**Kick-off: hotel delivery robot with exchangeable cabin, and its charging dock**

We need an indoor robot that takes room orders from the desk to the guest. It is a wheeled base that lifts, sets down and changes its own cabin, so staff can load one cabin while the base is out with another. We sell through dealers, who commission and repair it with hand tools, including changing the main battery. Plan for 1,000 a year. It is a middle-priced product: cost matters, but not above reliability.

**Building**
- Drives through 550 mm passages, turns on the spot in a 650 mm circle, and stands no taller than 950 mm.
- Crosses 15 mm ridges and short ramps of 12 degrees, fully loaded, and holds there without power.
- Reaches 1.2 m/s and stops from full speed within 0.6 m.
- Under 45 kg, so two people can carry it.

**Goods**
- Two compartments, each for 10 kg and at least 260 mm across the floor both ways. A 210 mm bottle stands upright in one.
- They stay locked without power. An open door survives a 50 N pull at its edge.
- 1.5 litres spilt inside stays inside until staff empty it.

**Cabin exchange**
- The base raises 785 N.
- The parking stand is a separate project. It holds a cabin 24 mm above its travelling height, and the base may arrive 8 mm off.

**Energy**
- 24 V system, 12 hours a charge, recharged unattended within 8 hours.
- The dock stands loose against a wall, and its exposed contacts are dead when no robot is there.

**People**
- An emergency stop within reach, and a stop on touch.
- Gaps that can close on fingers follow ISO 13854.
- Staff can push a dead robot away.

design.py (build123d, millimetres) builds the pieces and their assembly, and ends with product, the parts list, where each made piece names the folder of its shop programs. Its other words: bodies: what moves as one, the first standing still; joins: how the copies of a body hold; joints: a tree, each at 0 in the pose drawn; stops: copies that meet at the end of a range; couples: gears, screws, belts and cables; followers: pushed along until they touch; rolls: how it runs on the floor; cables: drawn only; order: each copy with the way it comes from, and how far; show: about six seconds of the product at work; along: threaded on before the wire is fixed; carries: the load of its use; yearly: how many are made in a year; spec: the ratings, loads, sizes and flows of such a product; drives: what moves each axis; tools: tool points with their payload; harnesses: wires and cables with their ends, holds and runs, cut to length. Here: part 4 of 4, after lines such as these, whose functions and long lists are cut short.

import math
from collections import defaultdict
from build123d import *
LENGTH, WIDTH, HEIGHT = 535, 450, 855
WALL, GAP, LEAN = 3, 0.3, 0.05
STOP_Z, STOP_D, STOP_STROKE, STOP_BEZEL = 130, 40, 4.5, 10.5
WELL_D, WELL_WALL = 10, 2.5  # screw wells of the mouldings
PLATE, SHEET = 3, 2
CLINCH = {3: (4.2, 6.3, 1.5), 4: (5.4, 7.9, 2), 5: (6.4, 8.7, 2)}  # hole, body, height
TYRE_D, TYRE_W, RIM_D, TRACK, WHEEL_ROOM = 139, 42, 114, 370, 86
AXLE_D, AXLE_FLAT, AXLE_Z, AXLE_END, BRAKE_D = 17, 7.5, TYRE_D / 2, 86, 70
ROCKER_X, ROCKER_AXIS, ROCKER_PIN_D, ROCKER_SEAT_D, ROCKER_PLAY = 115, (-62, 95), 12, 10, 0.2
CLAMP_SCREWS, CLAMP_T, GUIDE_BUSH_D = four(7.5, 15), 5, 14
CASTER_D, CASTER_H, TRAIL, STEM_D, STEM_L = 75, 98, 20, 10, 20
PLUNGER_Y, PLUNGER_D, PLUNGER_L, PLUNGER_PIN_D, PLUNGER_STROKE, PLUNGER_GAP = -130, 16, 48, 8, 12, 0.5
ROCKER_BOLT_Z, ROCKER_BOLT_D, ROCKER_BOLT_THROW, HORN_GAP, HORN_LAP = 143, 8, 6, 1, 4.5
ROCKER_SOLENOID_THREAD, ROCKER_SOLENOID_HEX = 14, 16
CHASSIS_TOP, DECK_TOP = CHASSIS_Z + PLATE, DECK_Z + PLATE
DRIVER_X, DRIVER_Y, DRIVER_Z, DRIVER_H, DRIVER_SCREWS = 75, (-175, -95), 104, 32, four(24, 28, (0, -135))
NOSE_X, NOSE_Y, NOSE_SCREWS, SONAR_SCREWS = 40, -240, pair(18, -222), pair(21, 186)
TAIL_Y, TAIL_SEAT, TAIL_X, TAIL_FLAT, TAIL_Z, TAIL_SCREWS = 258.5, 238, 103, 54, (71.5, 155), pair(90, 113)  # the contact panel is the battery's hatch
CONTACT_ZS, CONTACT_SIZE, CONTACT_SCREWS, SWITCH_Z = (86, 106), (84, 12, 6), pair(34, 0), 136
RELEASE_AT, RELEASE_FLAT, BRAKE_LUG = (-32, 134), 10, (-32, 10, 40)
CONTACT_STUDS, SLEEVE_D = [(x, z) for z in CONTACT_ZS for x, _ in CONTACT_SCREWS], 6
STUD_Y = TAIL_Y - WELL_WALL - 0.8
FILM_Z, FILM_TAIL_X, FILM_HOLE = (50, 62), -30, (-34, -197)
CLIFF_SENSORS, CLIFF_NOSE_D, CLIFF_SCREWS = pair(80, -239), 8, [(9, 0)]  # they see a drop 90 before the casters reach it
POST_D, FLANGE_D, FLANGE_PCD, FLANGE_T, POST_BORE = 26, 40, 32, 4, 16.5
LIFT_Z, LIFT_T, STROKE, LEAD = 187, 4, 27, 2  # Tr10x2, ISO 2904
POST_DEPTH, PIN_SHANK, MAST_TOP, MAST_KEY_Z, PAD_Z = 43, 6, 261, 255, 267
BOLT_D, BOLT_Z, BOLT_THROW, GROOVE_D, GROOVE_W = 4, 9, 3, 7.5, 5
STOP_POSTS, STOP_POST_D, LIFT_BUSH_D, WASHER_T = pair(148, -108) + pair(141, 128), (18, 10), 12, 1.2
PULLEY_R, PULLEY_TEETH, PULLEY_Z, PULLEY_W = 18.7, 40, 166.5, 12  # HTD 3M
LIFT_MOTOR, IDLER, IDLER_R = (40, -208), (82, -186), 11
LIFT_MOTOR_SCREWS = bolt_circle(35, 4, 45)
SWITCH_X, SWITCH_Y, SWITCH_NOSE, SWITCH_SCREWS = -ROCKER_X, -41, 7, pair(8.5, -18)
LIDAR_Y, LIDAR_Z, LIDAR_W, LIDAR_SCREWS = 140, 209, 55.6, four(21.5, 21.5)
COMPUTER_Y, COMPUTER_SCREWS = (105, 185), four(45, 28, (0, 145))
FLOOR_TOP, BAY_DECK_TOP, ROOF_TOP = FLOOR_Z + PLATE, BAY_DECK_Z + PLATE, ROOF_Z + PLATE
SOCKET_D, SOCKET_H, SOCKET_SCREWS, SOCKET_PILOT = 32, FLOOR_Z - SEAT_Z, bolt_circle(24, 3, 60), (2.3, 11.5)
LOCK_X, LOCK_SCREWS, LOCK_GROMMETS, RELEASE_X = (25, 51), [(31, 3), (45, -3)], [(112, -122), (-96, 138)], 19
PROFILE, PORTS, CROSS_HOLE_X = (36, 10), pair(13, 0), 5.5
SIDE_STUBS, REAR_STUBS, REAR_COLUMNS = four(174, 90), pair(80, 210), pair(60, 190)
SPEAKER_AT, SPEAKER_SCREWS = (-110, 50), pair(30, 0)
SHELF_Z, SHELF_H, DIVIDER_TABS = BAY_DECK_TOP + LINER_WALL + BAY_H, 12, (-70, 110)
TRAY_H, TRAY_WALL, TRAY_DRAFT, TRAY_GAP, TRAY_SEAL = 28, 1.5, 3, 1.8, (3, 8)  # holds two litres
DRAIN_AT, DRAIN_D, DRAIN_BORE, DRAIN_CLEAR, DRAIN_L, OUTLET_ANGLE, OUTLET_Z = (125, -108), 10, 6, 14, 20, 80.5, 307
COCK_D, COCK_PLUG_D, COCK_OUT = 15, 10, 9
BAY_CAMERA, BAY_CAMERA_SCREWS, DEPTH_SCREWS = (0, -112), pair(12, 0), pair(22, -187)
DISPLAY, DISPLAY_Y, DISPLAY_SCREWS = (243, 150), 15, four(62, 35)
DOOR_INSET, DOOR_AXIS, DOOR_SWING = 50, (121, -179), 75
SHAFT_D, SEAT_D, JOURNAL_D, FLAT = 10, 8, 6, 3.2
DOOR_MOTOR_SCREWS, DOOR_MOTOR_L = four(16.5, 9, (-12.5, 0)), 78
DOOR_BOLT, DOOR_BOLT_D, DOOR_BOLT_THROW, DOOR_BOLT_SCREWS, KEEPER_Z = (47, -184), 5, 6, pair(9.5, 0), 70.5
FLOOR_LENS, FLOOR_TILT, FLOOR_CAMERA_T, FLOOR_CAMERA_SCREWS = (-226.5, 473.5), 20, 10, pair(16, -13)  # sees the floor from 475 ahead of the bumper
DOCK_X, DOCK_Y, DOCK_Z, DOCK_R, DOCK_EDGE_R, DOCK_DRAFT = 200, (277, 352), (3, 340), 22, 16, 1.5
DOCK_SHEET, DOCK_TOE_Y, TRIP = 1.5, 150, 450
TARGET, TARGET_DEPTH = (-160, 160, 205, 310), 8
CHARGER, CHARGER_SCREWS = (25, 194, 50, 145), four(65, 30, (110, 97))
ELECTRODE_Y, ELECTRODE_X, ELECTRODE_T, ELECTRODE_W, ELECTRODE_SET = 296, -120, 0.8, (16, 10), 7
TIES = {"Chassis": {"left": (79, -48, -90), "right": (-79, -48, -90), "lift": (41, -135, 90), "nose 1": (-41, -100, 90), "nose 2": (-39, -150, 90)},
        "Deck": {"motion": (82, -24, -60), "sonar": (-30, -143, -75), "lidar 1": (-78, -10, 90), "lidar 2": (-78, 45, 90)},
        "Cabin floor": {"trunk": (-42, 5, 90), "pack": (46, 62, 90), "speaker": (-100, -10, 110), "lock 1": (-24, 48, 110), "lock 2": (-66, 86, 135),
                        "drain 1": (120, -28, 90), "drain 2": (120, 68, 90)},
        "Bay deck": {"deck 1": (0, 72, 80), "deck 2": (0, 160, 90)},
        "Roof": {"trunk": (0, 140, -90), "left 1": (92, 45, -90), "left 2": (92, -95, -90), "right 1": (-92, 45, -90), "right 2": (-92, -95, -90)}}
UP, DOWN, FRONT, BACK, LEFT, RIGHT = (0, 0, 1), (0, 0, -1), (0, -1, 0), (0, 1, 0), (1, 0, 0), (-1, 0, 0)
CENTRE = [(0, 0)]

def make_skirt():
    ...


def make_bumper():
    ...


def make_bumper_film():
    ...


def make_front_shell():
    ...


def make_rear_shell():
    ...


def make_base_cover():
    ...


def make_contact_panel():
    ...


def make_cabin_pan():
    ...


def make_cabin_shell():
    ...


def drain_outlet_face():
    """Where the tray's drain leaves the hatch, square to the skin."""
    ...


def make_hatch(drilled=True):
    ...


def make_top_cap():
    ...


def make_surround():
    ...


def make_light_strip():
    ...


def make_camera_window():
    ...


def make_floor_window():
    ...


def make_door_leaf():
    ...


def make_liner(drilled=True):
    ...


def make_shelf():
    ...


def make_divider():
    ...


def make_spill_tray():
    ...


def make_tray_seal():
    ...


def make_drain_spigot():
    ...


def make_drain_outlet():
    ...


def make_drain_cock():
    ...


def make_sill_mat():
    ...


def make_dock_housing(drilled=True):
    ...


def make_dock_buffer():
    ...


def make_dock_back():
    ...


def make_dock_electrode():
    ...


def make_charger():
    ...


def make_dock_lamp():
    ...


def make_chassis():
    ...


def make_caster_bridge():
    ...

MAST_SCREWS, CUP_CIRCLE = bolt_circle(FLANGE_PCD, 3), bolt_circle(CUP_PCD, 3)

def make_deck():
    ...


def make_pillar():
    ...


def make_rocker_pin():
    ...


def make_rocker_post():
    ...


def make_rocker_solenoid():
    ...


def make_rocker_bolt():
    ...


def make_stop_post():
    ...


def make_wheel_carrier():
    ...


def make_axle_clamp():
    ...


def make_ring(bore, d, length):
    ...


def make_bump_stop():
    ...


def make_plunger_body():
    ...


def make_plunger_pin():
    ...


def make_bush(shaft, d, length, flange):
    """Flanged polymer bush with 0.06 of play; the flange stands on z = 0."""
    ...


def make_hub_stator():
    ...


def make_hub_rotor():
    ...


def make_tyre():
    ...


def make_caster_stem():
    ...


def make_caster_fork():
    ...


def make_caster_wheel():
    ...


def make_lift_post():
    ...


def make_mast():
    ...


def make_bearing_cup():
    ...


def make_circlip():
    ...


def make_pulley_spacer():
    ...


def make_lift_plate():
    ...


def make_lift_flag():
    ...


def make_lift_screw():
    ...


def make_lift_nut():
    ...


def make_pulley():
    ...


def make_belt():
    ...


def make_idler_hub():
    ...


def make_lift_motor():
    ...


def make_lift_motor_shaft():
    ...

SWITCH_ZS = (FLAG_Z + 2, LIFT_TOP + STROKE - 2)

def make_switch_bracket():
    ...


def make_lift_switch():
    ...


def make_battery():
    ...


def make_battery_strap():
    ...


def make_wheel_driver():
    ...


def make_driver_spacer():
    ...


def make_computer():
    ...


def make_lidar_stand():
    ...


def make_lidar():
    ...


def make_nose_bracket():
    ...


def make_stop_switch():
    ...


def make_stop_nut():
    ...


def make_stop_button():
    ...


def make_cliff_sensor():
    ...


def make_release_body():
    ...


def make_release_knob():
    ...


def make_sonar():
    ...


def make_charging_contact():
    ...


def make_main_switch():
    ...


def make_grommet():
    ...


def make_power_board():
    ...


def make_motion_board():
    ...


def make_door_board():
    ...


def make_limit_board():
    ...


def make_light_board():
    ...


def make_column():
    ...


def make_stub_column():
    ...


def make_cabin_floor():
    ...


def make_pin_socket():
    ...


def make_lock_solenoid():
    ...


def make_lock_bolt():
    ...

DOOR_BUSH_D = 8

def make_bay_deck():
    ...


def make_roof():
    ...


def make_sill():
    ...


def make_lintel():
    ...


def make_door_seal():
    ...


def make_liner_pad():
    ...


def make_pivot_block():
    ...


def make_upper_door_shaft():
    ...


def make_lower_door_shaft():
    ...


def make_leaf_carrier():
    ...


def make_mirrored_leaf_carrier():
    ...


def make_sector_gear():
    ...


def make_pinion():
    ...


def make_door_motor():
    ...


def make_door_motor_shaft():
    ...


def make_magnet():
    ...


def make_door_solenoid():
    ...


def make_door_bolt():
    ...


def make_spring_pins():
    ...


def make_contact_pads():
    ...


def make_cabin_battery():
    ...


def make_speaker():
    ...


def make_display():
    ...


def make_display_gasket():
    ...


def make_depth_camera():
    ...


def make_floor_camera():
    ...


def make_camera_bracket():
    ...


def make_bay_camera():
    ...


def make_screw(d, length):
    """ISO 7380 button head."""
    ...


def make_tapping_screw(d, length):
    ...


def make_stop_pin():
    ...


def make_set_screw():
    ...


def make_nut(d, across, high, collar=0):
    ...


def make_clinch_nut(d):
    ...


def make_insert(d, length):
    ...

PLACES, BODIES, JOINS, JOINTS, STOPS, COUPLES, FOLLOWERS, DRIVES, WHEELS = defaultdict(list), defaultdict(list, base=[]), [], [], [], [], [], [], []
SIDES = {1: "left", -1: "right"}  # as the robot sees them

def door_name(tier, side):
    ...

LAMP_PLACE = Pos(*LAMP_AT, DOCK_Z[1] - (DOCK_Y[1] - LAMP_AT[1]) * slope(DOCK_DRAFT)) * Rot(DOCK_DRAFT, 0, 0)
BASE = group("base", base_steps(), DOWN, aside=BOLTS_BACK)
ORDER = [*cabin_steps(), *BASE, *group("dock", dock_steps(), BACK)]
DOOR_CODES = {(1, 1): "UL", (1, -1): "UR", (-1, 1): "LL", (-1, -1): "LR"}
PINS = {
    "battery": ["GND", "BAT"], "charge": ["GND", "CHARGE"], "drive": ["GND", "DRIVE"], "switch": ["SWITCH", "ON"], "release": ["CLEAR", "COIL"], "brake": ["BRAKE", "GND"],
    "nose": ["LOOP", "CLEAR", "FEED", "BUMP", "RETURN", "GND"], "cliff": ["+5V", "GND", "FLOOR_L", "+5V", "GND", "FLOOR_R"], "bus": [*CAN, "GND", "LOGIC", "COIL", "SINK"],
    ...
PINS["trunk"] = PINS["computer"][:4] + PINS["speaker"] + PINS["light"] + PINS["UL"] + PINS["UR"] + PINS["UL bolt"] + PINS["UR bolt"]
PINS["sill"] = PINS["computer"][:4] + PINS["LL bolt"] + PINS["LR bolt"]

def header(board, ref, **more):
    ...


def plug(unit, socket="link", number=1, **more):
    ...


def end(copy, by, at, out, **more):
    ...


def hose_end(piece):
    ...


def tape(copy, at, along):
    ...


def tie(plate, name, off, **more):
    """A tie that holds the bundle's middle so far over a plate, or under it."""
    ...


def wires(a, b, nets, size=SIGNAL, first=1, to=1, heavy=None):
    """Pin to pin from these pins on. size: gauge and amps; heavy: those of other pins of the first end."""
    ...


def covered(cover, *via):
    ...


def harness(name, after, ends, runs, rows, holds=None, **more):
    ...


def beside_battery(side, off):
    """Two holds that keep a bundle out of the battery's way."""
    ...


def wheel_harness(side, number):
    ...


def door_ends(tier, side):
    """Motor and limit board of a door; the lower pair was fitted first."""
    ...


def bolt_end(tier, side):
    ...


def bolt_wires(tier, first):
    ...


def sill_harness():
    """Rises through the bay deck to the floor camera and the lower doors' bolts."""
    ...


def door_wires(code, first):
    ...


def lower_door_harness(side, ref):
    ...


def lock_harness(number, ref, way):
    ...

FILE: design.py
def trunk_harness():
    """Climbs behind the liner to the display, the upper doors and the light."""
    ends = {"board": header("Door board-1", "J3", after="@bay frame"), "display": plug("Display", "feed", after="Display-1"),
            "light": header("Light board-1", "J1", keyed="a red housing"), **door_ends(1, 1), **door_ends(1, -1), **bolt_end(1, 1), **bolt_end(1, -1)}
    x, y = REAR_COLUMNS[1][0] + PROFILE[0] / 2 + 3.8, REAR_COLUMNS[1][1]
    holds = {"floor": tie("Cabin floor", "trunk", 3.8, after="@bay frame"), "roof": tie("Roof", "trunk", 3.8),
             **{name: tie("Bay deck", name, -3.8, after="Column-4") for name in TIES["Bay deck"]},
             **{f"column {k}": {"tie": "Column-4", "at": [x, y, 350 + 130 * k], "along": UP, "after": "Column-4"} for k in (1, 2, 3)},
             **{name: tie("Roof", name, 2.4) for name in TIES["Roof"] if name != "trunk"}}
    runs = [covered("braid", "board", 85, [-42, -32, 317], "floor", 145, [-22, 38, 335], "deck 1", 90, "deck 2", 135, [-3, 197, 405], "column 1"),
            covered("braid", "column 1", 132, "column 2", 132, "column 3", 148, [-4, 200, 805], [0, 184, 825], "roof"),
            covered("twisted", "roof", 80, "display"), ["left 2", 140, [70, -140, 844], [58, -180, 848], "light"]]
    for side, name in SIDES.items():
        code = DOOR_CODES[1, side]
        runs += [covered("braid", "roof", 148, [side * 55, 100, 823], name + " 1", 142, name + " 2"), [name + " 2", 74, [side * 112, -130, 835], code + " limits"],
                 [name + " 2", 135, [side * 65, -136, 823], [side * 14, -142, 827], code + " motor"],
                 [name + " 2", 120, [side * 84, -140, 844], [side * 76, -175, 844], code + " bolt"]]
    supply = dict.fromkeys((1, 2), ("AWG22", 1))
    rows = wires("board", "display", PINS["trunk"][:6], heavy=supply) + wires("board", "light", PINS["light"], first=7) + door_wires("UL", 9) + door_wires("UR", 14) + bolt_wires(1, 19)
    return harness("Cabin trunk", "Light board-1", ends, runs, rows, holds)


# Rails:  BAT, 25.2 V from the main battery, on AWG12; its plug and 20 A blade fuse are behind the contact panel. The board's fuses are soldered.
#         Its charge comes from the rear contacts, 29.4 V 5 A, through 7 A and diodes.
#         DRIVE, through two 30 A stop relays in series: both hub motors by the wheel driver (5 A each, 15 A peak); LIFT, 4 A, to the motion board.
#         The first relay charges the bus through 22 ohms, and the second bridges them once the motion board arms it, which it does anew after each stop.
#         That board reads the bus, and arms no more if it stays up after a stop or rises at once: a welded contact.
#         +24V, 5 A, through the main switch and a cut-off at 21 V, over the pack's own: motion board, 12 V 2 A (computer), 5 V 2 A (lidars, cliff sensors),
#         3.3 V (gauge), LOGIC, 1 A (the wheel driver's controller and encoders), and by 2 A, the stop button and the release knob the relays' coils, BRAKE and RUN.
#         CABIN, 3 A, up the mast: dead until a seated cabin grounds SEATED, and then it ramps up.
#         Cabin: CABIN, or its own battery only while it is off the base (PARKED), so the main switch turns all off. The door board makes 12 V 2 A (display,
#         light, floor camera) and 3.3 V 1 A; DOORS feeds the door drivers and, by 1 A, COILS, and is on only with RUN or PARKED.
# Hub motors and their encoders: wheel driver, by "Hub motor left" and "right". Their brakes, 0.3 A each: power board, by the same harnesses.
# Rocker bolts, 0.13 A each: fed with the brakes, and sunk by a transistor of their own. Springs apply both at a stop, at rest and without power.
# Brakes and rocker bolts pull in for 0.2 s; then the motion board chops their switch at 20 kHz, by UNBRAKE, and holds them at 15 V whatever the battery gives.
# Down a mapped ramp of 5 degrees or more the motion board shoots the bolts before the crest, and draws them as the front casters reach the foot.
# The release knob frees the brakes by two Bowden cables and stays turned; its contact, by "Tail", then keeps the drives off.
# Lift motor, Hall encoder, limit switches, sonar: motion board (DRV8871), by "Lift motor", "Lift switches" and "Sonar".
# Door motors, angle sensors and bolts (0.13 A each): door board (four DRV8870, four transistors), by the lower doors' harnesses, "Sill" and "Cabin trunk".
# Lock solenoids, 0.13 A each: one transistor on the door board, by "Cabin lock 1" and "2"; without power cabin and doors stay locked.
# Stop button, by "Nose": cuts wheels, lift and doors, and applies the brakes; the computer stays on.
# Bumper film and cliff sensors, by "Nose": a touch, a drop, a break or a loose plug cuts wheels and lift and applies the brakes.
# The wheel driver's enable input lies across the first relay's coil, by "Drive bus".
# Lidars: computer; they also scan the slot, and the lift comes down only while it is clear. Depth camera, bay camera and speaker: display.
# One CAN bus joins computer, wheel driver, motion board, door board, floor camera and display.
POWER, MOTION, SERIAL = "Power board-1", "Motion board-1", ["+5V", "GND", "TX>RX", "RX>TX"]
HARNESSES = [
    *[wheel_harness(side, k + 1) for k, side in enumerate(SIDES)],
    harness("Battery", "Battery strap-1", {"board": header(POWER, "J1"), "pack": plug("Battery", after="Battery-1")},
            [["board", 90, [48, 42, 126], [80, 52, 126], "strap", 120, [104, 140, 116], "bridge", 125, [110, 220, 122], [80, 232, 132], "pack"]],
            wires("board", "pack", PINS["battery"], ("AWG12 silicone", 14)), beside_battery(1, 4.6)),
    harness("Drive power", POWER, {"board": header(POWER, "J3"), "driver": plug("Wheel driver", "power")},
            [["board", 60, "driver"]], wires("board", "driver", PINS["drive"], ("AWG12 silicone", 10))),
    harness("Drive bus", POWER, {"board": header(POWER, "J6"), "driver": plug("Wheel driver", "bus")},
            [covered("twisted", "board", 70, "driver")], wires("board", "driver", PINS["bus"])),
    harness("Nose", "Stop nut-1",
            {"board": header(POWER, "J5", keyed="a red housing"), "stop": end("Stop switch-1", "ferrule", (0, NOSE_Y + 32, STOP_Z), BACK, pitch=8, row=LEFT), "film": plug("Bumper film", after="Base cover-1"),
             "cliff": header(POWER, "J13"), **{name: plug("Cliff sensor", number=k + 1) for k, name in enumerate(SIDES.values())}},
            [covered("sleeve", "board", 74, [-38, -66, 98], "nose 1", 52, "nose 2"), ["cliff", 82, [-48, -62, 94], "nose 1"], ["nose 2", 110, [-30, -182, 92], [-18, -184, 122], "stop"],
             ["nose 2", 110, [-36, -182, 80], [*FILM_HOLE, 66], [-32, -220, 55], "film"],
             ["nose 2", 112, [-44, -200, 82], [-46, -228, 84], "right"], ["nose 2", 112, [-18, -200, 80], "bracket", 55, "left"]],
            wires("board", "stop", PINS["nose"][:2], ("AWG24", 1)) + wires("board", "film", PINS["nose"][2:], first=3)
            + wires("cliff", "left", PINS["cliff"][:3]) + wires("cliff", "right", PINS["cliff"][3:], first=4),
            {name: tie("Chassis", name, 3.2) for name in ("nose 1", "nose 2")} | {"bracket": tape("Nose bracket-1", [10, NOSE_Y + SHEET + 1.5, 84], LEFT)}),
    harness("Tail", "Battery strap-1",
            {"charge": header(POWER, "J2"), "main": header(POWER, "J4"), "free": header(POWER, "J10"),
             "switch": end("Main switch-1", "spade 4.8", (0, TAIL_Y - 12, SWITCH_Z), FRONT, pitch=7, row=LEFT),
             "release": end("Release body-1", "lead", (RELEASE_AT[0], TAIL_Y - 30, RELEASE_AT[1]), FRONT),
             **{name: end(f"Charging contact-{k + 1}", "ring M4", (CONTACT_SCREWS[0][0], STUD_Y, CONTACT_ZS[k]), RIGHT, row=FRONT) for k, name in enumerate(("minus", "plus"))}},
            [["charge", 96, [-60, 42, 122], "strap"], ["main", 98, [-66, 36, 118], "strap"], ["free", 80, [-74, 46, 114], "strap"], covered("braid", "strap", 122, [-104, 140, 116], "bridge"),
             covered("braid", "bridge", 65, [-110, 216, 108], "fork"), ["fork", 125, [-40, 210, 104], "switch"], ["fork", 100, [-58, 210, 96], "release"],
             ["fork", 130, [-10, 236, 86], "minus"], ["fork", 130, [-10, 236, 104], "plus"]],
            wires("main", "switch", PINS["switch"], ("AWG20", 4)) + wires("free", "release", PINS["release"], ("AWG24", 1))
            + wires("charge", "minus", ["GND"], ("AWG18 silicone", 5)) + wires("charge", "plus", ["CHARGE"], ("AWG18 silicone", 5), first=2),
            beside_battery(-1, 3.4) | {"fork": {"at": [-84, 224, 108], "along": LEFT}}),
    harness("Lift motor", "Pillar-6", {"board": header(MOTION, "J2", after="@deck"), "motor": plug("Lift motor", after="@deck")},
            [covered("sleeve", "board", 110, [70, -96, 197], [84, -94, 168], "tape", 95, [62, -108, 80], "tie", 52, "motor")],
            wires("board", "motor", PINS["lift"], heavy=dict.fromkeys((1, 2), ("AWG22", 1.7))),
            {"tie": tie("Chassis", "lift", 2.8), "tape": tape("Wheel driver-1", [DRIVER_X + 2.4, DRIVER_Y[1] - 8, DRIVER_Z + 18], DOWN) | {"after": POWER}}),
    harness("Lift switches", MOTION, {"board": header(MOTION, "J3"), **{name: end(f"Lift switch-{k + 1}", "lead", (SWITCH_X, SWITCH_Y - 22, SWITCH_ZS[k]), FRONT) for k, name in enumerate(("down", "up"))}},
            [["board", 85, [-88, -90, 190], "down"], ["board", 95, [-84, -90, 210], "up"]], wires("board", "down", PINS["ends"][:3]) + wires("board", "up", PINS["ends"][3:], first=4)),
    harness("Sonar", "@deck", {"board": header(MOTION, "J4"), "sonar": plug("Sonar")},
            [covered("sleeve", "board", 70, [-41, -114, 191], "tie", 112, [-18, -176, 190], "sonar")], wires("board", "sonar", PINS["sonar"]), {"tie": tie("Deck", "sonar", 2)}),
    harness("Front lidar", "@front lidar", {"lidar": plug("Lidar"), "computer": plug("Computer", "front", keyed="by the sleeve's colour")},
            [covered("sleeve", "lidar", 150, [-30, -70, 197], [-72, -38, 177], "lidar 1", 56, "lidar 2", 70, "computer")], wires("lidar", "computer", SERIAL),
            {name: tie("Deck", name, 2) for name in ("lidar 1", "lidar 2")}),
    harness("Rear lidar", "@rear lidar", {"lidar": plug("Lidar", number=2), "computer": plug("Computer", "rear", keyed="by the sleeve's colour")},
            [covered("grey sleeve", "lidar", 80, [-15, 86, 202], "computer")], wires("lidar", "computer", SERIAL)),
    harness("Motion feed", POWER, {"power": header(POWER, "J7"), "motion": header(MOTION, "J1", after="@deck")},
            [covered("braid", "power", 150, [18, -24, 135], [52, -4, 166], "tie", 120, [92, -52, 180], [78, -72, 210], "motion")],
            wires("power", "motion", PINS["motion"], heavy=dict.fromkeys((1, 2, 8, 9), ("AWG22", 1.7))), {"tie": tie("Deck", "motion", 3.6, after="@deck")}),
    harness("Computer feed", POWER, {"board": header(POWER, "J8"), "computer": plug("Computer", "feed", after="@deck")},
            [covered("twisted", "board", 150, [58, 26, 125], [52, 48, 168], "computer")], wires("board", "computer", PINS["computer"], ("AWG24", 1))),
    harness("Mast", "@deck", {"board": header(POWER, "J9"), "pins": end("Spring pins-1", "lead", (0, 0, MAST_TOP - 10), DOWN)},
            [covered("twisted", "pins", 241, [0, 0, 135], [-6, 10, 106], [-6, 34, 122], "board")],
            wires("board", "pins", PINS["mast"], ("AWG26 silicone", 0.1), heavy=dict.fromkeys((1, 2), ("AWG24 silicone", 2)))),
    harness("Cabin feed", "Door board-1", {"board": header("Door board-1", "J1"), "pads": plug("Contact pads")},
            [covered("twisted", "board", 80, [8, -24, 317], "pads")], wires("board", "pads", PINS["pads"], ("AWG24", 2))),
    harness("Cabin battery", "Cabin battery-1", {"board": header("Door board-1", "J2"), "pack": plug("Cabin battery")},
            [covered("sleeve", "board", 132, [46, -24, 318], "tie", 148, [46, 90, 323], [46, 125, 357], "pack")], wires("board", "pack", PINS["pack"], ("AWG20 silicone", 2)), {"tie": tie("Cabin floor", "pack", 2.8)}),
    harness("Speaker", "Speaker-1", {"board": header("Door board-1", "J4"), "speaker": end("Speaker-1", "solder", (SPEAKER_AT[0], SPEAKER_AT[1] - 15, FLOOR_TOP + 16), FRONT, pitch=4, row=LEFT)},
            [covered("twisted", "board", 80, [-90, -44, 304], "tie", 50, "speaker")], wires("board", "speaker", PINS["speaker"]), {"tie": tie("Cabin floor", "speaker", 1.4)}),
    lock_harness(1, "J7", [150, [80, -126, 317], [*LOCK_GROMMETS[0], 285], [100, -138, 268]]),
    lock_harness(2, "J8", [125, [-16, 0, 315], "lock 1", 60, "lock 2", 125, [-88, 122, 295], [*LOCK_GROMMETS[1], 279], [-86, 158, 268]]),
    lower_door_harness(1, "J5"), lower_door_harness(-1, "J6"), sill_harness(), trunk_harness(),
    harness("Depth camera", "Display-1", {"camera": plug("Depth camera"), "display": plug("Display", "depth")}, [["camera", 120, [-22, -105, 838], "display"]], [],
            cables=[{"kind": "USB cable", "d": 3.5, "from": "camera", "to": "display", "amps": 0.4}]),
    harness("Bay camera", "Display-1", {"camera": plug("Bay camera"), "display": plug("Display", "bay")},
            [covered("twisted", "camera", 70, "display")], wires("camera", "display", ["+5V", "USB_N", "USB_P", "GND"])),
    harness("Drain", "@bay frame", {"tray": hose_end("Drain spigot"), "outlet": hose_end("Drain outlet")},
            [["tray", 145, [123, -92, 317], "drain 1", 98, "drain 2", 215, [112, 140, 297], [70, 186, 305], "outlet"]], [],
            {name: tie("Cabin floor", name, 4.3) for name in ("drain 1", "drain 2")},
            cables=[{"kind": "PU hose 8x6", "d": 8, "from": "tray", "to": "outlet"}]),
    harness("Dock", "Dock buffer-1",
            {"charger": plug("Charger", "output", after="@dock housing"),
             **{name: end(f"Dock electrode-{k + 1}", "ring M3", (ELECTRODE_X, ELECTRODE_Y + ELECTRODE_T, CONTACT_ZS[k]), LEFT, row=BACK) for k, name in enumerate(("minus", "plus"))}},
            [["charger", 140, [-60, 328, 86], "minus"], ["charger", 140, [-60, 328, 106], "plus"]],
            wires("charger", "minus", ["GND"], ("AWG18 silicone", 5)) + wires("charger", "plus", ["CHARGE"], ("AWG18 silicone", 5), first=2)),
    harness("Dock lamp", "Dock buffer-1", {"charger": plug("Charger", "lamp", after="@dock housing"), "lamp": end("Dock lamp-1", "lead", list((LAMP_PLACE * Pos(0, 0, -20)).position), DOWN)},
            [["lamp", 118, "upper", 92, "lower", 90, "charger"]], wires("charger", "lamp", ["LAMP", "GND"]),
            {"upper": tape("Dock housing-1", [-80, DOCK_Y[0] + TARGET_DEPTH + WALL + 1.2, 216], DOWN), "lower": tape("Dock housing-1", [-40, DOCK_Y[0] + WALL + 1.2, 145], LEFT)}),
]


def release_cable(side, z, *way):
    """Both leave the knob to the right, as the wires do, so that the contact panel swings aside on them."""
    x, y, lug = BRAKE_LUG
    return {"d": 4, "finish": "black plastic", "through": [["base", [RELEASE_AT[0] - 10.5, TAIL_Y - 24, RELEASE_AT[1] + z], RIGHT], *[["base", point] for point in way],
                                                            [f"{SIDES[side]} suspension", [side * (TRACK / 2 + x), y, AXLE_Z + lug], FRONT]]}


CABLES = [release_cable(-1, -3, [-88, 230, 131], [-118, 204, 129], [-136, 140, 126], [-152, 70, 116]),
          release_cable(1, 3, [-88, 230, 138], [-114, 206, 143], [-110, 160, 152], [-72, 132, 154.5], [0, 130, 154.5], [80, 128, 154.5], [136, 106, 142], [153, 60, 116])]

# ======== Pieces ========
WHITE, BLACK = "#f1f3f8 plastic", "#0b0c10 plastic"
STEEL, ALLOY_SHEET, ALLOY_BAR = ("mild steel S235", "zinc steel"), ("aluminium 5052-H32", "aluminium"), ("aluminium 6061-T6", "aluminium")
MADE = {
    ("ABS", WHITE): ["Front shell", "Rear shell", "Base cover", "Cabin pan", "Cabin shell", "Hatch"],
    ("ABS V0", WHITE): ["Dock housing"],
    ("ABS", "#c9ccd2 plastic"): ["Shelf", "Divider", "Spill tray"],
    ("PP", "#c9ccd2 plastic"): ["Liner"],
    ("ABS", "#454a58 plastic"): ["Skirt"],
    ("ABS V0", "black plastic"): ["Contact panel"],
    ("PC-ABS", BLACK): ["Top cap", "Surround", "Door leaf"],
    ("acrylic", "#2fe08a plastic"): ["Light strip"],
    ("PC", "#16161e plastic"): ["Camera window"],
    ("acrylic", BLACK): ["Floor window"],
    ("rubber EPDM", "#666d80 rubber"): ["Bumper"],
    ("rubber EPDM", "#ee4a26 rubber"): ["Dock buffer"],
    ("rubber EPDM", "black rubber"): ["Sill mat"],
    ("foam", "black foam"): ["Door seal", "Liner pad", "Display gasket"],
    STEEL: ["Chassis", "Caster bridge", "Axle clamp", "Nose bracket", "Switch bracket", "Lift flag"],
    ("steel DC01", "white paint"): ["Dock back"],
    ALLOY_SHEET: ["Deck", "Lift plate", "Battery strap", "Lidar stand", "Cabin floor", "Bay deck", "Roof", "Sill", "Lintel",
                  "Leaf carrier", "Mirrored leaf carrier", "Pivot block", "Camera bracket"],
    ALLOY_BAR: ["Pillar", "Wheel carrier", "Bearing cup"],
    ("aluminium 6061-T6", "white paint"): ["Lift post", "Mast"],
    ("aluminium 6063-T6", "aluminium"): ["Column", "Stub column", "Rocker post"],
    ("stainless steel 303", "stainless steel"): ["Rocker pin", "Stop post", "Pulley spacer", "Upper door shaft", "Lower door shaft"],
    ("acetal (POM)", "white plastic"): ["Pin socket"],
    ("PA6-GF30", "#d8cfae plastic"): ["Sector gear", "Pinion"],
    ("brass C260", "nickel"): ["Charging contact"],
    ("phosphor bronze", "nickel"): ["Dock electrode"],
    ("FR4", "green"): ["Power board", "Motion board", "Door board", "Limit board", "Light board"],
}
PIECES = {name: {"folder": name.lower().replace(" ", "_"), "material": material, "finish": finish} for (material, finish), names in MADE.items() for name in names}
PIECES["Dock electrode"]["flexible"] = True
PITCH = {2.5: 0.45, 3: 0.5, 4: 0.7, 5: 0.8}


def tapped(d, spots, start, end, along="z"):
    ends = [[[u, level, v] if along == "y" else [u, v, level] for level in (start, end)] for u, v in spots]
    return [{"male": False, "d": d, "pitch": PITCH[d], "from": a, "to": b} for a, b in ends]


def buy(unit, *parts):
    """A bought unit and its parts: piece, finish, grams and threads."""
    for piece, finish, grams, *threads in parts:
        PIECES[piece] = {"bought": unit, "finish": finish, "grams": grams, **({"threads": threads} if threads else {})}


buy("brushless hub motor 24 V 150 W with 139 mm tyre, 4096-line encoder and spring-applied brake of 5 N m with cable release, IP54",
    ("Hub stator", "steel", 1400), ("Hub rotor", "dark grey paint", 900), ("Hub bearing", "steel", 18), ("Tyre", "black rubber", 230))
buy("swivel caster 75 mm with M10 stem, 60 kg, polyurethane, on ball races",
    ("Caster stem", "zinc steel", 75, {"male": True, "d": STEM_D, "pitch": 1.5, "from": [0, 0, CASTER_H], "to": [0, 0, CASTER_H + STEM_L]}),
    ("Caster fork", "zinc steel", 100), ("Caster wheel", "grey rubber", 85))
buy("rubber buffer 20 x 20 with M5 insert", ("Bump stop", "black rubber", 12, *tapped(5, CENTRE, 0, 6)))
buy("long-stroke spring plunger M16 x 48 with acetal pin and locking patch, stroke 12, 35 to 55 N",
    ("Plunger body", "blackened steel", 48, {"male": True, "d": PLUNGER_D, "pitch": 2, "from": [0, 0, 0], "to": [0, 0, PLUNGER_L]}), ("Plunger pin", "white plastic", 2))
buy("hexagon spacer M4 x 35, male and female",
    ("Driver spacer", "zinc steel", 11, *tapped(4, CENTRE, CHASSIS_TOP, CHASSIS_TOP + 8), {"male": True, "d": 4, "pitch": 0.7, "from": [0, 0, DRIVER_Z], "to": [0, 0, DRIVER_Z + 6]}))
buy("lead screw Tr10x2 with machined end and bronze flange nut",
    ("Lift screw", "stainless steel", 48, {"male": True, "d": 8, "pitch": 1.25, "from": [0, 0, 135], "to": [0, 0, 148]}),
    ("Lift nut", "bronze", 52, *tapped(3, MAST_SCREWS, 0, -FLANGE_T)))
buy("planetary gear motor 24 V 40 W, 19:1, 1 N m, with Hall encoder", ("Lift motor", "steel", 470, *tapped(4, LIFT_MOTOR_SCREWS, 0, -8)), ("Lift motor shaft", "steel", 12))
buy("timing pulley HTD 3M, 40 teeth, bore 8", ("Pulley", "aluminium", 33, {"male": False, "d": 4, "pitch": 0.7, "from": [17, 0, PULLEY_W / 2], "to": [3, 0, PULLEY_W / 2]}))
buy("toothed belt HTD 1431-3M, 9 wide", ("Belt", "black rubber", 32))
buy("smooth belt idler 22 x 12 on ball bearings", ("Idler hub", "steel", 8), ("Idler", "aluminium", 12))
buy("worm gear motor 24 V 3 W, 150:1, 0.4 N m, with a slip clutch of 0.8 N m",
    ("Door motor", "zinc steel", 165, *tapped(3, DOOR_MOTOR_SCREWS, 0, 7)), ("Door motor shaft", "steel", 5))
buy("lithium-ion battery 25.2 V 28 Ah, 7S8P, with protection board, thermistor, 20 A blade fuse and XT60 socket", ("Battery", "#27508f plastic", 3250))
buy("lithium-ion battery 25.2 V 6 Ah with charge regulator, protection board and thermistor", ("Cabin battery", "#27508f plastic", 760))
buy("two-channel hub motor servo driver 24 V, 15 A peak each, CAN, with separate logic supply and isolated enable input", ("Wheel driver", "black paint", 430, *tapped(4, DRIVER_SCREWS, DRIVER_Z, DRIVER_Z + 7)))
buy("fanless navigation computer 12 V 10 W with inertial unit, Wi-Fi and 4G", ("Computer", "dark grey paint", 380, *tapped(3, COMPUTER_SCREWS, DECK_TOP, DECK_TOP + 7)))
buy("low 360 degree lidar 5 V 1.2 W, 12 m", ("Lidar", "black plastic", 110, *tapped(2.5, LIDAR_SCREWS, 0, 6)))
buy("ultrasonic ranger 5 V, two transducers", ("Sonar", "black plastic", 22, *tapped(3, SONAR_SCREWS, NOSE_Y, NOSE_Y - 8, "y")))
buy("emergency stop switch 22 mm, 24 V 3 A, latching, twist to release, normally closed",
    ("Stop switch", "black plastic", 28, {"male": True, "d": 22, "pitch": 1, "from": [0, 0, 0], "to": [0, 0, -12]}), ("Stop button", "#d3213f plastic", 14))
buy("panel nut M22x1", ("Stop nut", "black plastic", 2, {"male": False, "d": 22, "pitch": 1, "from": [0, 0, 0], "to": [0, 0, -5]}))
buy("inductive proximity sensor M8x1, range 2 mm, 5 to 30 V, NPN", ("Lift switch", "nickel", 12, {"male": True, "d": 8, "pitch": 1, "from": [0, -18, 0], "to": [0, SWITCH_NOSE, 0]}))
buy("self-adhesive pressure film switch 12 x 1600, four-wire", ("Bumper film", "black plastic", 14))
buy("quarter-turn control for two Bowden cables, with detent and normally closed switch 24 V 3 A",
    ("Release body", "black plastic", 30, {"male": True, "d": 22, "pitch": 1, "from": [0, 0, 0], "to": [0, 0, -30]}), ("Release knob", "dark grey plastic", 6))
buy("infrared cliff sensor 5 V 0.1 W, output high while the floor is within 120 mm", ("Cliff sensor", "black plastic", 5, *tapped(3, CLIFF_SCREWS, 0, 7)))
buy("screw-in pull solenoid M14, 24 V 3 W continuous, with locking patch, return spring and 8 mm bolt, stroke 6",
    ("Rocker solenoid", "zinc steel", 40, {"male": True, "d": ROCKER_SOLENOID_THREAD, "pitch": 2, "from": [0, 0, 0], "to": [0, 0, -PROFILE[1]]}), ("Rocker bolt", "steel", 14))
buy("internal circlip DIN 472 22 x 1", ("Circlip", "blackened steel", 1.1))
buy("self-adhesive closed-cell foam tape 3 x 8", ("Tray seal", "black foam", 4))
buy("push-in rubber tank spigot for a 10 mm hole and an 8 mm hose", ("Drain spigot", "black rubber", 2))
buy("snap-in quarter-turn drain cock for an 8 mm hose", ("Drain outlet", "white plastic", 4), ("Drain cock", "white plastic", 1.5))
buy("spring-pin connector, 7 pins of which 2 mate last, 24 V 3 A", ("Spring pins", "black plastic", 6))
buy("contact pad connector, 7 pads, 24 V 3 A", ("Contact pads", "black plastic", 14))
buy("pull solenoid 24 V 3 W with return spring and 4 mm bolt with release pin, stroke 3",
    ("Lock solenoid", "zinc steel", 16, *tapped(2.5, LOCK_SCREWS, SOCKET_H - BOLT_Z, 1.5)), ("Lock bolt", "steel", 4))
buy("flanged pull solenoid 24 V 3 W with return spring and 5 mm bolt, stroke 6", ("Door solenoid", "zinc steel", 20), ("Door bolt", "steel", 8))
buy("loudspeaker 50 mm, 4 ohm 3 W", ("Speaker", "black paint", 55))
buy("touch display 10.1 inch 1920 x 1080 with its computer, 12 V 7 W", ("Display", "#1b2230 plastic", 620, *tapped(3, DISPLAY_SCREWS, ROOF_TOP, ROOF_TOP + 7)))
buy("depth camera 5 V 2 W, USB", ("Depth camera", "dark grey paint", 45, *tapped(3, DEPTH_SCREWS, ROOF_TOP, ROOF_TOP + 7)))
buy("time-of-flight depth camera 12 V 1.5 W, 70 x 45 degrees, CAN", ("Floor camera", "dark grey paint", 20, *tapped(3, FLOOR_CAMERA_SCREWS, FLOOR_CAMERA_T, 3, "y")))
buy("wide-angle camera 5 V 0.5 W, USB", ("Bay camera", "black plastic", 16, *tapped(3, BAY_CAMERA_SCREWS, ROOF_TOP, ROOF_TOP + 7)))
buy("enclosed lithium charger 29.4 V 5 A, double insulated, fused inlet, output dead until it sees the battery",
    ("Charger", "black plastic", 700, *tapped(4, CHARGER_SCREWS, DOCK_Y[1], DOCK_Y[1] - 7, "y")))
buy("snap-in panel indicator 12 mm, LED 24 V 0.3 W", ("Dock lamp", "dark grey plastic", 5))
buy("rubber grommet for a 22 mm hole", ("Grommet", "black rubber", 2))
buy("flanged polymer bush 12 x 14 x 12", ("Guide bush", "#d9c75a plastic", 1))
buy("flanged polymer bush 10 x 12 x 5", ("Lift bush", "#d9c75a plastic", 0.5))
buy("flanged polymer bush 6 x 8 x 3", ("Door bush", "#d9c75a plastic", 0.3))
buy("brass spacer 4.3 x 6 x 2.5", ("Contact sleeve", "brass", 0.3))  # the terminal is clamped on metal, not on plastic
buy("wide washer ISO 7093 M5", ("Stop washer", "zinc steel", 1.5))
PIECES["Grommet"]["material"] = PIECES["Bump stop"]["material"] = PIECES["Belt"]["material"] = PIECES["Tyre"]["material"] = "rubber"
PIECES["Drain spigot"]["material"], PIECES["Tray seal"]["material"] = "rubber EPDM", "foam"
PIECES["Circlip"]["flexible"] = True
STANDARD = {"Set screw": "ISO4026 M4x8", "Lock nut M10": "ISO7040 M10", "Lock nut M8": "ISO7040 M8", "Lock nut M5": "ISO7040 M5", "Thin nut M8": "ISO4035 M8x1", "Insert M5": "INSERT M5x8",
            "Bearing inner ring": "BEARING 608", "Bearing outer ring": "BEARING 608", "Magnet": "MAGNET 4x4", "Main switch": "SWITCH rocker",
            "Insert M3": "INSERT M3x5", "Insert M4": "INSERT M4x6", "Washer M4": "ISO7089 M4", "Stop pin": "ISO2338 5x24"}
FAMILIES = {"Screw": "ISO7380", "Tapping screw": "TAPPING", "Clinch nut": "CLINCH", "Standoff": "STANDOFF"}
STANDARD |= {name: name.replace(family, code) for name in PLACES for family, code in FAMILIES.items() if name.startswith(family)}
PIECES |= {name: {"bought": code} for name, code in STANDARD.items()}


def placed(name, piece):
    return [place * piece for place in PLACES[name]]


if __name__ == "__main__":
    assembly = Compound(children=[
        *placed("Chassis", make_chassis()),  # Chassis
        *placed("Standoff M3x8", make_ring(3, CLINCH[3][0], 8)),  # Standoff M3x8
        *placed("Clinch nut M5", make_clinch_nut(5)),  # Clinch nut M5
        *placed("Clinch nut M4", make_clinch_nut(4)),  # Clinch nut M4
        *placed("Grommet", make_grommet()),  # Grommet
        *placed("Caster bridge", make_caster_bridge()),  # Caster bridge
        *placed("Lock nut M10", make_nut(10, 16, 8.4, 3)),  # Lock nut M10
        *placed("Screw M5x8", make_screw(5, 8)),  # Screw M5x8
        *placed("Caster stem", make_caster_stem()),  # Caster stem
        *placed("Caster fork", make_caster_fork()),  # Caster fork
        *placed("Caster wheel", make_caster_wheel()),  # Caster wheel
        *placed("Rocker pin", make_rocker_pin()),  # Rocker pin
        *placed("Rocker post", make_rocker_post()),  # Rocker post
        *placed("Rocker solenoid", make_rocker_solenoid()),  # Rocker solenoid
        *placed("Rocker bolt", make_rocker_bolt()),  # Rocker bolt
        *placed("Wheel carrier", make_wheel_carrier()),  # Wheel carrier
        *placed("Hub stator", make_hub_stator()),  # Hub stator
        *placed("Hub rotor", make_hub_rotor()),  # Hub rotor
        *placed("Tyre", make_tyre()),  # Tyre
        *placed("Hub bearing", make_ring(AXLE_D + 0.04, 30, 7)),  # Hub bearing
        *placed("Guide bush", make_bush(ROCKER_PIN_D, GUIDE_BUSH_D, 11, 20)),  # Guide bush
        *placed("Plunger body", make_plunger_body()),  # Plunger body
        *placed("Plunger pin", make_plunger_pin()),  # Plunger pin
        *placed("Bump stop", make_bump_stop()),  # Bump stop
        *placed("Screw M5x10", make_screw(5, 10)),  # Screw M5x10
        *placed("Axle clamp", make_axle_clamp()),  # Axle clamp
        *placed("Screw M5x16", make_screw(5, 16)),  # Screw M5x16
        *placed("Pillar", make_pillar()),  # Pillar
        *placed("Screw M6x16", make_screw(6, 16)),  # Screw M6x16
        *placed("Wheel driver", make_wheel_driver()),  # Wheel driver
        *placed("Driver spacer", make_driver_spacer()),  # Driver spacer
        *placed("Screw M4x8", make_screw(4, 8)),  # Screw M4x8
        *placed("Power board", make_power_board()),  # Power board
        *placed("Screw M3x6", make_screw(3, 6)),  # Screw M3x6
        *placed("Battery strap", make_battery_strap()),  # Battery strap
        *placed("Battery", make_battery()),  # Battery
        *placed("Screw M4x10", make_screw(4, 10)),  # Screw M4x10
        *placed("Nose bracket", make_nose_bracket()),  # Nose bracket
        *placed("Stop switch", make_stop_switch()),  # Stop switch
        *placed("Stop button", make_stop_button()),  # Stop button
        *placed("Stop nut", make_stop_nut()),  # Stop nut
        *placed("Sonar", make_sonar()),  # Sonar
        *placed("Screw M3x8", make_screw(3, 8)),  # Screw M3x8
        *placed("Contact panel", make_contact_panel()),  # Contact panel
        *placed("Charging contact", make_charging_contact()),  # Charging contact
        *placed("Contact sleeve", make_ring(4.3, SLEEVE_D, WELL_WALL)),  # Contact sleeve
        *placed("Washer M4", make_ring(4.3, 9, 0.8)),  # Washer M4
        *placed("Main switch", make_main_switch()),  # Main switch
        *placed("Release body", make_release_body()),  # Release body
        *placed("Release knob", make_release_knob()),  # Release knob
        *placed("Cliff sensor", make_cliff_sensor()),  # Cliff sensor
        *placed("Deck", make_deck()),  # Deck
        *placed("Lift nut", make_lift_nut()),  # Lift nut
        *placed("Bearing cup", make_bearing_cup()),  # Bearing cup
        *placed("Bearing outer ring", make_ring(13.1, 22, 7)),  # Bearing outer ring
        *placed("Bearing inner ring", make_ring(8, 12.5, 7)),  # Bearing inner ring
        *placed("Circlip", make_circlip()),  # Circlip
        *placed("Lift screw", make_lift_screw()),  # Lift screw
        *placed("Pulley", make_pulley()),  # Pulley
        *placed("Set screw", make_set_screw()),  # Set screw
        *placed("Pulley spacer", make_pulley_spacer()),  # Pulley spacer
        *placed("Lock nut M8", make_nut(8, 13, 6.8, 2.4)),  # Lock nut M8
        *placed("Lift motor", make_lift_motor()),  # Lift motor
        *placed("Lift motor shaft", make_lift_motor_shaft()),  # Lift motor shaft
        *placed("Belt", make_belt()),  # Belt
        *placed("Idler hub", make_idler_hub()),  # Idler hub
        *placed("Idler", make_ring(9.06, 2 * IDLER_R, PULLEY_W - 0.6)),  # Idler
        *placed("Screw M5x30", make_screw(5, 30)),  # Screw M5x30
        *placed("Lock nut M5", make_nut(5, 8, 4.7, 1.5)),  # Lock nut M5
        *placed("Stop post", make_stop_post()),  # Stop post
        *placed("Lift plate", make_lift_plate()),  # Lift plate
        *placed("Lift bush", make_bush(STOP_POST_D[1], LIFT_BUSH_D, LIFT_T, 18)),  # Lift bush
        *placed("Lift flag", make_lift_flag()),  # Lift flag
        *placed("Clinch nut M3", make_clinch_nut(3)),  # Clinch nut M3
        *placed("Lift post", make_lift_post()),  # Lift post
        *placed("Screw M3x12", make_screw(3, 12)),  # Screw M3x12
        *placed("Mast", make_mast()),  # Mast
        *placed("Screw M3x10", make_screw(3, 10)),  # Screw M3x10
        *placed("Spring pins", make_spring_pins()),  # Spring pins
        *placed("Stop washer", make_ring(5.3, 15, WASHER_T)),  # Stop washer
        *placed("Switch bracket", make_switch_bracket()),  # Switch bracket
        *placed("Lift switch", make_lift_switch()),  # Lift switch
        *placed("Thin nut M8", make_nut(8, 13, 4)),  # Thin nut M8
        *placed("Motion board", make_motion_board()),  # Motion board
        *placed("Computer", make_computer()),  # Computer
        *placed("Lidar stand", make_lidar_stand()),  # Lidar stand
        *placed("Lidar", make_lidar()),  # Lidar
        *placed("Screw M2.5x6", make_screw(2.5, 6)),  # Screw M2.5x6

        *placed("Screw M5x12", make_screw(5, 12)),  # Screw M5x12
        *placed("Front shell", make_front_shell()),  # Front shell
        *placed("Rear shell", make_rear_shell()),  # Rear shell
        *placed("Insert M4", make_insert(4, 6)),  # Insert M4
        *placed("Skirt", make_skirt()),  # Skirt
        *placed("Bumper film", make_bumper_film()),  # Bumper film
        *placed("Bumper", make_bumper()),  # Bumper
        *placed("Base cover", make_base_cover()),  # Base cover
        *placed("Cabin floor", make_cabin_floor()),  # Cabin floor
        *placed("Pin socket", make_pin_socket()),  # Pin socket
        *placed("Tapping screw 2.9x13", make_tapping_screw(2.9, 13)),  # Tapping screw 2.9x13
        *placed("Lock solenoid", make_lock_solenoid()),  # Lock solenoid
        *placed("Lock bolt", make_lock_bolt()),  # Lock bolt
        *placed("Contact pads", make_contact_pads()),  # Contact pads
        *placed("Door board", make_door_board()),  # Door board
        *placed("Speaker", make_speaker()),  # Speaker
        *placed("Cabin battery", make_cabin_battery()),  # Cabin battery
        *placed("Stub column", make_stub_column()),  # Stub column
        *placed("Cabin pan", make_cabin_pan()),  # Cabin pan
        *placed("Bay deck", make_bay_deck()),  # Bay deck
        *placed("Standoff M3x6", make_ring(3, CLINCH[3][0], 6)),  # Standoff M3x6
        *placed("Door bush", make_bush(JOURNAL_D, DOOR_BUSH_D, PLATE, 12)),  # Door bush
        *placed("Door motor", make_door_motor()),  # Door motor
        *placed("Door motor shaft", make_door_motor_shaft()),  # Door motor shaft
        *placed("Pinion", make_pinion()),  # Pinion
        *placed("Limit board", make_limit_board()),  # Limit board
        *placed("Lower door shaft", make_lower_door_shaft()),  # Lower door shaft
        *placed("Sector gear", make_sector_gear()),  # Sector gear
        *placed("Magnet", make_magnet()),  # Magnet
        *placed("Mirrored leaf carrier", make_mirrored_leaf_carrier()),  # Mirrored leaf carrier
        *placed("Door leaf", make_door_leaf()),  # Door leaf
        *placed("Leaf carrier", make_leaf_carrier()),  # Leaf carrier
        *placed("Column", make_column()),  # Column
        *placed("Sill", make_sill()),  # Sill
        *placed("Sill mat", make_sill_mat()),  # Sill mat
        *placed("Standoff M3x14", make_ring(3, CLINCH[3][0], 14)),  # Standoff M3x14
        *placed("Door solenoid", make_door_solenoid()),  # Door solenoid
        *placed("Door bolt", make_door_bolt()),  # Door bolt
        *placed("Camera bracket", make_camera_bracket()),  # Camera bracket
        *placed("Floor camera", make_floor_camera()),  # Floor camera
        *placed("Pivot block", make_pivot_block()),  # Pivot block
        *placed("Stop pin", make_stop_pin()),  # Stop pin
        *placed("Screw M4x16", make_screw(4, 16)),  # Screw M4x16
        *placed("Upper door shaft", make_upper_door_shaft()),  # Upper door shaft
        *placed("Roof", make_roof()),  # Roof
        *placed("Standoff M3x12", make_ring(3, CLINCH[3][0], 12)),  # Standoff M3x12
        *placed("Light board", make_light_board()),  # Light board
        *placed("Depth camera", make_depth_camera()),  # Depth camera
        *placed("Bay camera", make_bay_camera()),  # Bay camera
        *placed("Display", make_display()),  # Display
        *placed("Lintel", make_lintel()),  # Lintel
        *placed("Surround", make_surround()),  # Surround
        *placed("Light strip", make_light_strip()),  # Light strip
        *placed("Floor window", make_floor_window()),  # Floor window
        *placed("Door seal", make_door_seal()),  # Door seal
        *placed("Shelf", make_shelf()),  # Shelf
        *placed("Divider", make_divider()),  # Divider
        *placed("Liner pad", make_liner_pad()),  # Liner pad
        *placed("Liner", make_liner()),  # Liner
        *placed("Spill tray", make_spill_tray()),  # Spill tray
        *placed("Tray seal", make_tray_seal()),  # Tray seal
        *placed("Drain spigot", make_drain_spigot()),  # Drain spigot
        *placed("Drain outlet", make_drain_outlet()),  # Drain outlet
        *placed("Drain cock", make_drain_cock()),  # Drain cock
        *placed("Tapping screw 4.2x19", make_tapping_screw(4.2, 19)),  # Tapping screw 4.2x19
        *placed("Cabin shell", make_cabin_shell()),  # Cabin shell
        *placed("Display gasket", make_display_gasket()),  # Display gasket
        *placed("Top cap", make_top_cap()),  # Top cap
        *placed("Camera window", make_camera_window()),  # Camera window
        *placed("Hatch", make_hatch()),  # Hatch
        *placed("Screw M4x12", make_screw(4, 12)),  # Screw M4x12
        *placed("Dock housing", make_dock_housing()),  # Dock housing
        *placed("Insert M5", make_insert(5, 8)),  # Insert M5
        *placed("Insert M3", make_insert(3, 5)),  # Insert M3
        *placed("Dock electrode", make_dock_electrode()),  # Dock electrode
        *placed("Dock lamp", make_dock_lamp()),  # Dock lamp
        *placed("Dock buffer", make_dock_buffer()),  # Dock buffer
        *placed("Dock back", make_dock_back()),  # Dock back
        *placed("Charger", make_charger()),  # Charger
        *placed("Screw M4x6", make_screw(4, 6)),  # Screw M4x6
    ])


def doors(angle):
    return {door_name(*door): angle for door in DOOR_CODES}


def bolts(throw):
    return {door_name(*door) + " bolt": throw for door in DOOR_CODES}


def rocker_bolts(throw):
    return {f"{name} suspension bolt": throw for name in SIDES.values()}


product = {
    "name": "Hotel delivery robot",
    "yearly": 1000,
    "pieces": PIECES,
    "bodies": BODIES,
    "joins": JOINS,
    "joints": JOINTS,
    "stops": STOPS,
    "couples": COUPLES,
    "followers": FOLLOWERS,
    "drives": DRIVES,
    "rolls": {"along": FRONT, "wheels": WHEELS},
    "harnesses": HARNESSES,
    "cables": CABLES,
    "order": ORDER,
    "tools": [{"on": "Shelf-1", "at": [0, 17, SHELF_Z + SHELF_H], "payload_kg": 10}, {"on": "Spill tray-1", "at": [0, 17, BAY_DECK_TOP + 4 + TRAY_WALL], "payload_kg": 10}],
    "carries": [{"on": ["Shelf-1"], "newtons": 100}, {"on": ["Spill tray-1"], "newtons": 100}],
    "show": [{"light": True, "seconds": 0.2}, {"move": {"lift": STROKE} | rocker_bolts(ROCKER_BOLT_THROW), "seconds": 0.8}, {"move": {"roll": TRIP, "dock": TRIP}, "seconds": 1.2},
             {"move": bolts(DOOR_BOLT_THROW) | rocker_bolts(0), "seconds": 0.2}, {"move": doors(DOOR_SWING), "seconds": 1.2}, {"move": doors(0), "seconds": 1},
             {"move": bolts(0) | rocker_bolts(ROCKER_BOLT_THROW), "seconds": 0.2}, {"move": {"roll": 0, "dock": 0, "lift": 0}, "seconds": 1.2}],
    "spec": {"grams": 39500,  # 36 kg for the robot, and an estimate of 3.5 kg for the dock
             "size": [WIDTH, None, HEIGHT], "volts": 24, "run_hours": 12,
             "flows": [{"of": "water", "bar": 0.01, "in": [*DRAIN_AT, BAY_DECK_TOP], "out": list(drain_outlet_face().offset(2 * COCK_OUT - 1).origin),
                        "open": {"drain cock": 90}, "shut": {"drain cock": 0}, "bore": 5}],
             "loads": [{"on": "Cabin floor-1", "newtons": 785, "way": DOWN}]},
}
